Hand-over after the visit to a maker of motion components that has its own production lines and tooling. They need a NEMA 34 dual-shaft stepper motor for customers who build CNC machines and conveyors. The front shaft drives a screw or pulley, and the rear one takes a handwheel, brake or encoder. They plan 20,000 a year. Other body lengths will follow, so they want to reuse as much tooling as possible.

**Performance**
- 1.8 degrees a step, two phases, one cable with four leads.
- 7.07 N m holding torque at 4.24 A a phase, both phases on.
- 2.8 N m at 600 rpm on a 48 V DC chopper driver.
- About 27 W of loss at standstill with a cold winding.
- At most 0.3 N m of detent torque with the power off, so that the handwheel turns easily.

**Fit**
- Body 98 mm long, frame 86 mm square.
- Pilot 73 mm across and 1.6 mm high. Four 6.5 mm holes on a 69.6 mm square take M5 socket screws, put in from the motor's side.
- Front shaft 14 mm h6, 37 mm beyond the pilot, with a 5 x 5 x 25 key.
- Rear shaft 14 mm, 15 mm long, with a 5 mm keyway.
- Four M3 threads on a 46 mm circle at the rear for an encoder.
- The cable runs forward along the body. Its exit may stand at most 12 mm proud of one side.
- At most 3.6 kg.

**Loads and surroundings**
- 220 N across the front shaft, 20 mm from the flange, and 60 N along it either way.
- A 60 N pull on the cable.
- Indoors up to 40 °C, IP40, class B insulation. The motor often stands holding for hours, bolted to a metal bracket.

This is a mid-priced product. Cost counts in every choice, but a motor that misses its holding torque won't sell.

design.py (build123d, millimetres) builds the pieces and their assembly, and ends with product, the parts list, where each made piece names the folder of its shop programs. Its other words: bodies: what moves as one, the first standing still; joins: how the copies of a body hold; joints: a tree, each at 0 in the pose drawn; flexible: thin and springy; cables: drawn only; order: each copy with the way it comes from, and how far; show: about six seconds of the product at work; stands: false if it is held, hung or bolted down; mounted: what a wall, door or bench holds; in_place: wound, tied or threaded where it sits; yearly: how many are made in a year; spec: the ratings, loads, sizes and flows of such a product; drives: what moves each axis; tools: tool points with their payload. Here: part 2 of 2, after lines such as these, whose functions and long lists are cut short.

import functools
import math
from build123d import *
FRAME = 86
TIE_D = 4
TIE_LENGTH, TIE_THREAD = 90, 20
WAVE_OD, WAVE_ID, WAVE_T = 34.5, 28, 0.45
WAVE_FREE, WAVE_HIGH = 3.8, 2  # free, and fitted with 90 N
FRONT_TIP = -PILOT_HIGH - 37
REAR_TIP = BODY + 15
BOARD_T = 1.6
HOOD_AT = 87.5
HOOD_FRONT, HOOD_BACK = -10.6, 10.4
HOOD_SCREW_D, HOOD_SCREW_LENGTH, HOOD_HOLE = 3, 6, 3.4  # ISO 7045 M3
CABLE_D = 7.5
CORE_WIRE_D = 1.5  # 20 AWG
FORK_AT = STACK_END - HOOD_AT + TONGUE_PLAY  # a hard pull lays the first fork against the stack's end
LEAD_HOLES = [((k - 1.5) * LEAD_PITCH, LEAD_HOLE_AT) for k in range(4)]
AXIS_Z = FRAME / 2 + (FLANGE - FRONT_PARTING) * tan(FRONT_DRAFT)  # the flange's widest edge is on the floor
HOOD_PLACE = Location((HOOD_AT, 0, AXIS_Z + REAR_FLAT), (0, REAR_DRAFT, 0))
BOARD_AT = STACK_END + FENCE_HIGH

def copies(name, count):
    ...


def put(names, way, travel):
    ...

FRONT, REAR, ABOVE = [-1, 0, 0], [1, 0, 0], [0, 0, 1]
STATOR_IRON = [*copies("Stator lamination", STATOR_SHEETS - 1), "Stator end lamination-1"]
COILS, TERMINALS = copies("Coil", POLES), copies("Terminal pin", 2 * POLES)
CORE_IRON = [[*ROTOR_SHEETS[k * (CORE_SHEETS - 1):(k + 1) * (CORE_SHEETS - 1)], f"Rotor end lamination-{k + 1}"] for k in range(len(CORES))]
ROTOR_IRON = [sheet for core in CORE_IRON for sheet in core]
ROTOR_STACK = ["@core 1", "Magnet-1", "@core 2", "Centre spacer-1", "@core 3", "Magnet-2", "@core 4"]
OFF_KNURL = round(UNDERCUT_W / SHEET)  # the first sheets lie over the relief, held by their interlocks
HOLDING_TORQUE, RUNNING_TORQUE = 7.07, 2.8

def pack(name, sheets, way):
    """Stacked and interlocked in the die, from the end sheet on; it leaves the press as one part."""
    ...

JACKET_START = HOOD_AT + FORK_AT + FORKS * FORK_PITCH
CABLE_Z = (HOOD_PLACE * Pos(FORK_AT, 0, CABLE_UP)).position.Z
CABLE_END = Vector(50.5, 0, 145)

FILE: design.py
CABLE_WAY = [((JACKET_START, 0, CABLE_Z), FRONT), ((HOOD_AT + HOOD_FRONT + 1, 0, CABLE_Z), FRONT), ((65.7, 0, 94.4), (-0.77, 0, 0.64)),
             ((55.4, 0, 108.5), (-0.4, 0, 0.92)), ((50.8, 0, 127.5), (-0.07, 0, 1)), (CABLE_END, ABOVE)]
# Cores in the order of the board's holes, from -y: colour, and place in the jacket (across, up)
CORE_WIRES = [("yellow", -1.7, 0.2), ("red", -0.8, 1.5), ("black", 0.8, 1.5), ("blue", 1.7, 0.2)]
TAIL = 22  # cores stripped of the jacket at the free end


def core_loop(hole, across, up):
    """A core's way from its hole in the board, back through a slack half circle, to the jacket."""
    a, b = Vector(BOARD_AT + BOARD_T, hole[0], AXIS_Z + hole[1]), Vector(BOARD_AT + BOARD_T, across, CABLE_Z + up)
    half, back = (b - a) / 2, Vector(REAR) * (b - a).length / 2
    turns = [(math.cos(k * math.pi / 4), math.sin(k * math.pi / 4)) for k in range(5)]
    return [*[(a + half * (1 - c) + back * s, (half * s + back * c).normalized()) for c, s in turns], ((JACKET_START, b.Y, b.Z), FRONT)]


product = {
    "name": "NEMA 34 dual-shaft hybrid stepper motor",
    "yearly": 20000,
    "pieces": {
        "Front cap": {"folder": "front_cap", "material": "aluminium A380", "finish": "black paint"},
        "Rear cap": {"folder": "rear_cap", "material": "aluminium A380", "finish": "black paint"},
        "Stator lamination": {"folder": "stator_lamination", "material": "electrical steel M400-50A", "finish": "black paint"},  # only the stack's outside is painted
        "Stator end lamination": {"folder": "stator_end_lamination", "material": "electrical steel M400-50A", "finish": "black paint"},
        "Rotor lamination": {"folder": "rotor_lamination", "material": "electrical steel M400-50A", "finish": "bright steel"},
        "Rotor end lamination": {"folder": "rotor_end_lamination", "material": "electrical steel M400-50A", "finish": "bright steel"},
        "Shaft": {"folder": "shaft", "material": "stainless steel 303", "finish": "stainless steel"},
        "Centre spacer": {"folder": "centre_spacer", "material": "aluminium 5052-H32", "finish": "aluminium"},
        "Front insulator": {"folder": "front_insulator", "material": "PA6 V0", "finish": "white plastic"},
        "Rear insulator": {"folder": "rear_insulator", "material": "PA6 V0", "finish": "white plastic"},
        "Coil": {"folder": "coil", "material": "copper", "finish": "copper", "flexible": True},
        "Wiring board": {"folder": "wiring_board", "material": "FR4", "finish": "green plastic"},
        "Insulating ring": {"folder": "insulating_ring", "material": "PET", "finish": "white plastic"},
        "Hood": {"folder": "hood", "material": "PA6-GF30 V0", "finish": "#24262e plastic"},
        "Grommet": {"folder": "grommet", "material": "rubber NBR", "finish": "black rubber"},
        "Magnet": {"bought": "ring magnet 50 x 20.5 x 3, neodymium N42SH, 150 C, oriented along its axis, supplied unmagnetised", "material": "neodymium magnet", "finish": "nickel", "grams": 37},
        "Bearing inner ring": {"bought": "BEARING 6202 ZZ C3", "material": "bearing steel 100Cr6", "finish": "bright steel", "grams": 14},
        "Bearing outer ring": {"bought": "BEARING 6202 ZZ C3", "material": "bearing steel 100Cr6", "finish": "bright steel", "grams": 31},
        "Wave spring": {"bought": f"wave spring washer for bearing 6202, 34.5 x 28 x {WAVE_T}, {WAVE_FREE} free, 90 N at {WAVE_HIGH}", "material": "spring steel", "finish": "blackened steel", "grams": 1, "flexible": True},
        "Shim": {"bought": "shim ring 28 x 34.5 x 0.3, steel", "material": "spring steel", "finish": "bright steel", "grams": 0.8},
        "Key": {"bought": "parallel key DIN6885 A 5 x 5 x 25, steel C45", "material": "steel C45", "finish": "bright steel", "grams": 4.7},
        "Tie screw": {"bought": "motor through-bolt M4 x 90, pan head with cross recess, steel 8.8", "material": "zinc steel", "finish": "zinc steel", "grams": 9.8,
                      "threads": [{"male": True, "d": TIE_D, "pitch": 0.7, "from": [0, 0, TIE_THREAD - TIE_LENGTH], "to": [0, 0, -TIE_LENGTH]}]},
        "Lock washer": {"bought": "spring lock washer M4, DIN 7980, square section, 4.1 x 7 x 1.2", "material": "zinc steel", "finish": "zinc steel", "grams": 0.2},
        "Hood screw": {"bought": "pan-head screw M3 x 6, ISO 7045, with a locking patch to DIN 267-28", "material": "zinc steel", "finish": "blackened steel", "grams": 0.6,
                       "threads": [{"male": True, "d": HOOD_SCREW_D, "pitch": 0.5, "from": [0, 0, 0], "to": [0, 0, -HOOD_SCREW_LENGTH]}]},
        "Terminal pin": {"bought": "solder terminal pin 1.2 x 9, tinned brass, with a knurled foot", "material": "brass", "finish": "tin", "grams": 0.08},
    },
    "bodies": {
        "stator": ["Front cap-1"],
        "rotor": ["Shaft-1", "Key-1", *ROTOR_IRON, *copies("Magnet", 2), "Centre spacer-1", *copies("Bearing inner ring", 2)],
    },
    "joins": [
        *[[a, b, "weld"] for a, b in zip(STATOR_IRON, STATOR_IRON[1:])],  # eight laser seams, in the grooves, over the interlocked pack
        *[[a, b, "press"] for core in CORE_IRON for a, b in zip(core, core[1:])],  # interlocks
        *[[sheet, "Shaft-1", "press"] for sheet in ROTOR_IRON[OFF_KNURL:]],
        *[[core[-1], f"Magnet-{k // 2 + 1}", "glue"] for k, core in enumerate(CORE_IRON)],  # six lines of epoxy in all
        *[[core[0], "Centre spacer-1", "glue"] for core in CORE_IRON[1:3]],
        *[[name, "Shaft-1", "press"] for name in copies("Bearing inner ring", 2)],
        ["Key-1", "Shaft-1", "press"],  # tight between the keyway's two flanks only
        *[[name, end, "glue"] for name in COILS for end in ("Front insulator-1", "Rear insulator-1")],  # the varnish that is trickled into the coils
        *[[name, "Rear insulator-1", "press"] for name in TERMINALS],
        *[[COILS[k // 2], name, "solder"] for k, name in enumerate(TERMINALS)],  # the hot solder strips the enamel
        *[[name, "Wiring board-1", "solder"] for name in TERMINALS],
        ["Insulating ring-1", "Rear cap-1", "glue"],  # self-adhesive
    ],
    "joints": [{"name": "rotor", "type": "hinge", "on": "stator", "moves": "rotor", "at": [0, 0, AXIS_Z], "axis": REAR}],
    "drives": [{"joint": "rotor", "by": ["Coil-1", "Magnet-1"], "rated": RUNNING_TORQUE, "peak": HOLDING_TORQUE, "speed": 3600, "brake": False}],
    "tools": [{"on": "Shaft-1", "at": [-20, 0, AXIS_Z], "payload_kg": 22}],
    # Supply: the machine's fused two-phase chopper driver, 48 to 80 V DC, 4.24 A rms and 6 A peak a phase; it stands in the cabinet and is left out.
    # Phase A, 0.76 ohm and 8.4 mH: red A+ > hole 2 > coils 1, 3, 5, 7 in series, every second one reversed > hole 3 > black A-.
    # Phase B, the same: yellow B+ > hole 1 > coils 2, 4, 6, 8 likewise > hole 4 > blue B-.
    # The cores are soldered through the board, so no contact lies in the motor's heat; their free ends go to the driver's terminals.
    # Cores of 20 AWG in XLPE for 125 C, tracks 2.2 mm of 70 um copper. The frame is earthed and cooled through its bare flange.
    # No brake, encoder or sensor; the machine's stop button cuts the driver's supply.
    "cables": [
        {"d": CABLE_D, "finish": "black rubber", "through": [["stator", list(at), list(way)] for at, way in CABLE_WAY]},
        *[{"d": CORE_WIRE_D, "finish": f"{colour} plastic", "through": [["stator", list(at), list(way)] for at, way in core_loop(hole, across, up)]}
          for hole, (colour, across, up) in zip(LEAD_HOLES, CORE_WIRES)],
        *[{"d": CORE_WIRE_D, "finish": f"{colour} plastic", "through": [
            ["stator", list(CABLE_END + (up, across, 0)), ABOVE],
            ["stator", list(CABLE_END + (4 * across, 2 * across, TAIL)), ABOVE]]} for colour, across, up in CORE_WIRES],
    ],
    "order": [
        pack("stack", STATOR_IRON, FRONT),
        *[pack(f"core {k + 1}", core, (FRONT, REAR)[k % 2]) for k, core in enumerate(CORE_IRON)],
        {"group": "terminal ring", "steps": [{"put": ["Rear insulator-1"]}, put(TERMINALS, REAR, 10)]},
        {"group": "wound stator", "steps": [
            {"put": ["@stack"]},
            put(["Front insulator-1"], FRONT, 40),
            put(["@terminal ring"], REAR, 40),
            *[{"put": [name], "in_place": "wound"} for name in COILS],  # tied off, soldered and varnished; only then is the bore honed and washed
            put(["Wiring board-1"], REAR, 15)]},  # with the cable soldered in and the grommet threaded on it
        {"group": "rotor", "steps": [
            {"put": ["Shaft-1"]},
            *[put([name], REAR, 100) for name in ROTOR_STACK],  # tab in the groove, up to the collar; cured and ground before the bearings go on
            put(["Bearing inner ring-1", "Bearing outer ring-1"], FRONT, 60),
            put(["Bearing inner ring-2", "Bearing outer ring-2"], REAR, 40)]},
        {"put": ["Rear cap-1"]},
        put(["Insulating ring-1"], FRONT, 25),
        put(["Shim-1"], FRONT, 25),
        put(["Wave spring-1"], FRONT, 25),
        put(["@wound stator"], FRONT, 25),
        put(["@rotor"], FRONT, 110),
        put(["Front cap-1"], FRONT, 65),
        put(copies("Lock washer", 4), FRONT, 15),
        put(copies("Tie screw", 4), FRONT, 100),  # 2 N m; then one pulse of a coil round the shut motor magnetises both magnets
        put(["Grommet-1"], ABOVE, 15),
        put(["Hood-1"], ABOVE, 20),  # its screws drive the forks down over the jacket, which lies on the insulator's rest
        put(copies("Hood screw", 2), list(HOOD_PLACE.z_axis.direction), 20),  # 0.3 N m
        put(["Key-1"], ABOVE, 10),
    ],
    "show": [
        *[{"move": {"rotor": 1.8 * step}, "seconds": 0.2} for step in range(1, 6)],
        {"move": {"rotor": 180}, "seconds": 1.2},
        {"move": {"rotor": 0}, "seconds": 1.2},
        {"move": {"rotor": 720}, "seconds": 3, "steady": True},
    ],
    "stands": False,
    "mounted": ["Front cap-1"],
    "spec": {
        "size": [REAR_TIP - FRONT_TIP, FRAME, None],
        "grams": 3100,
        "mates": [["Front cap-1", "NEMA 34"]],
        "volts": 48, "watts": 27, "ip": 40,
        "loads": [
            {"on": "Shaft-1", "newtons": 220, "way": [0, 0, -1], "at": [-20, 0, AXIS_Z]},
            {"on": "Shaft-1", "newtons": 60, "way": REAR, "at": [FRONT_TIP, 0, AXIS_Z]},
            {"on": "Hood-1", "newtons": 60, "way": FRONT, "at": [HOOD_AT + FORK_AT, 0, CABLE_Z + CABLE_D / 2]},  # a pull on the cable
            {"joint": "rotor", "newton_metres": HOLDING_TORQUE},
        ],
    },
}
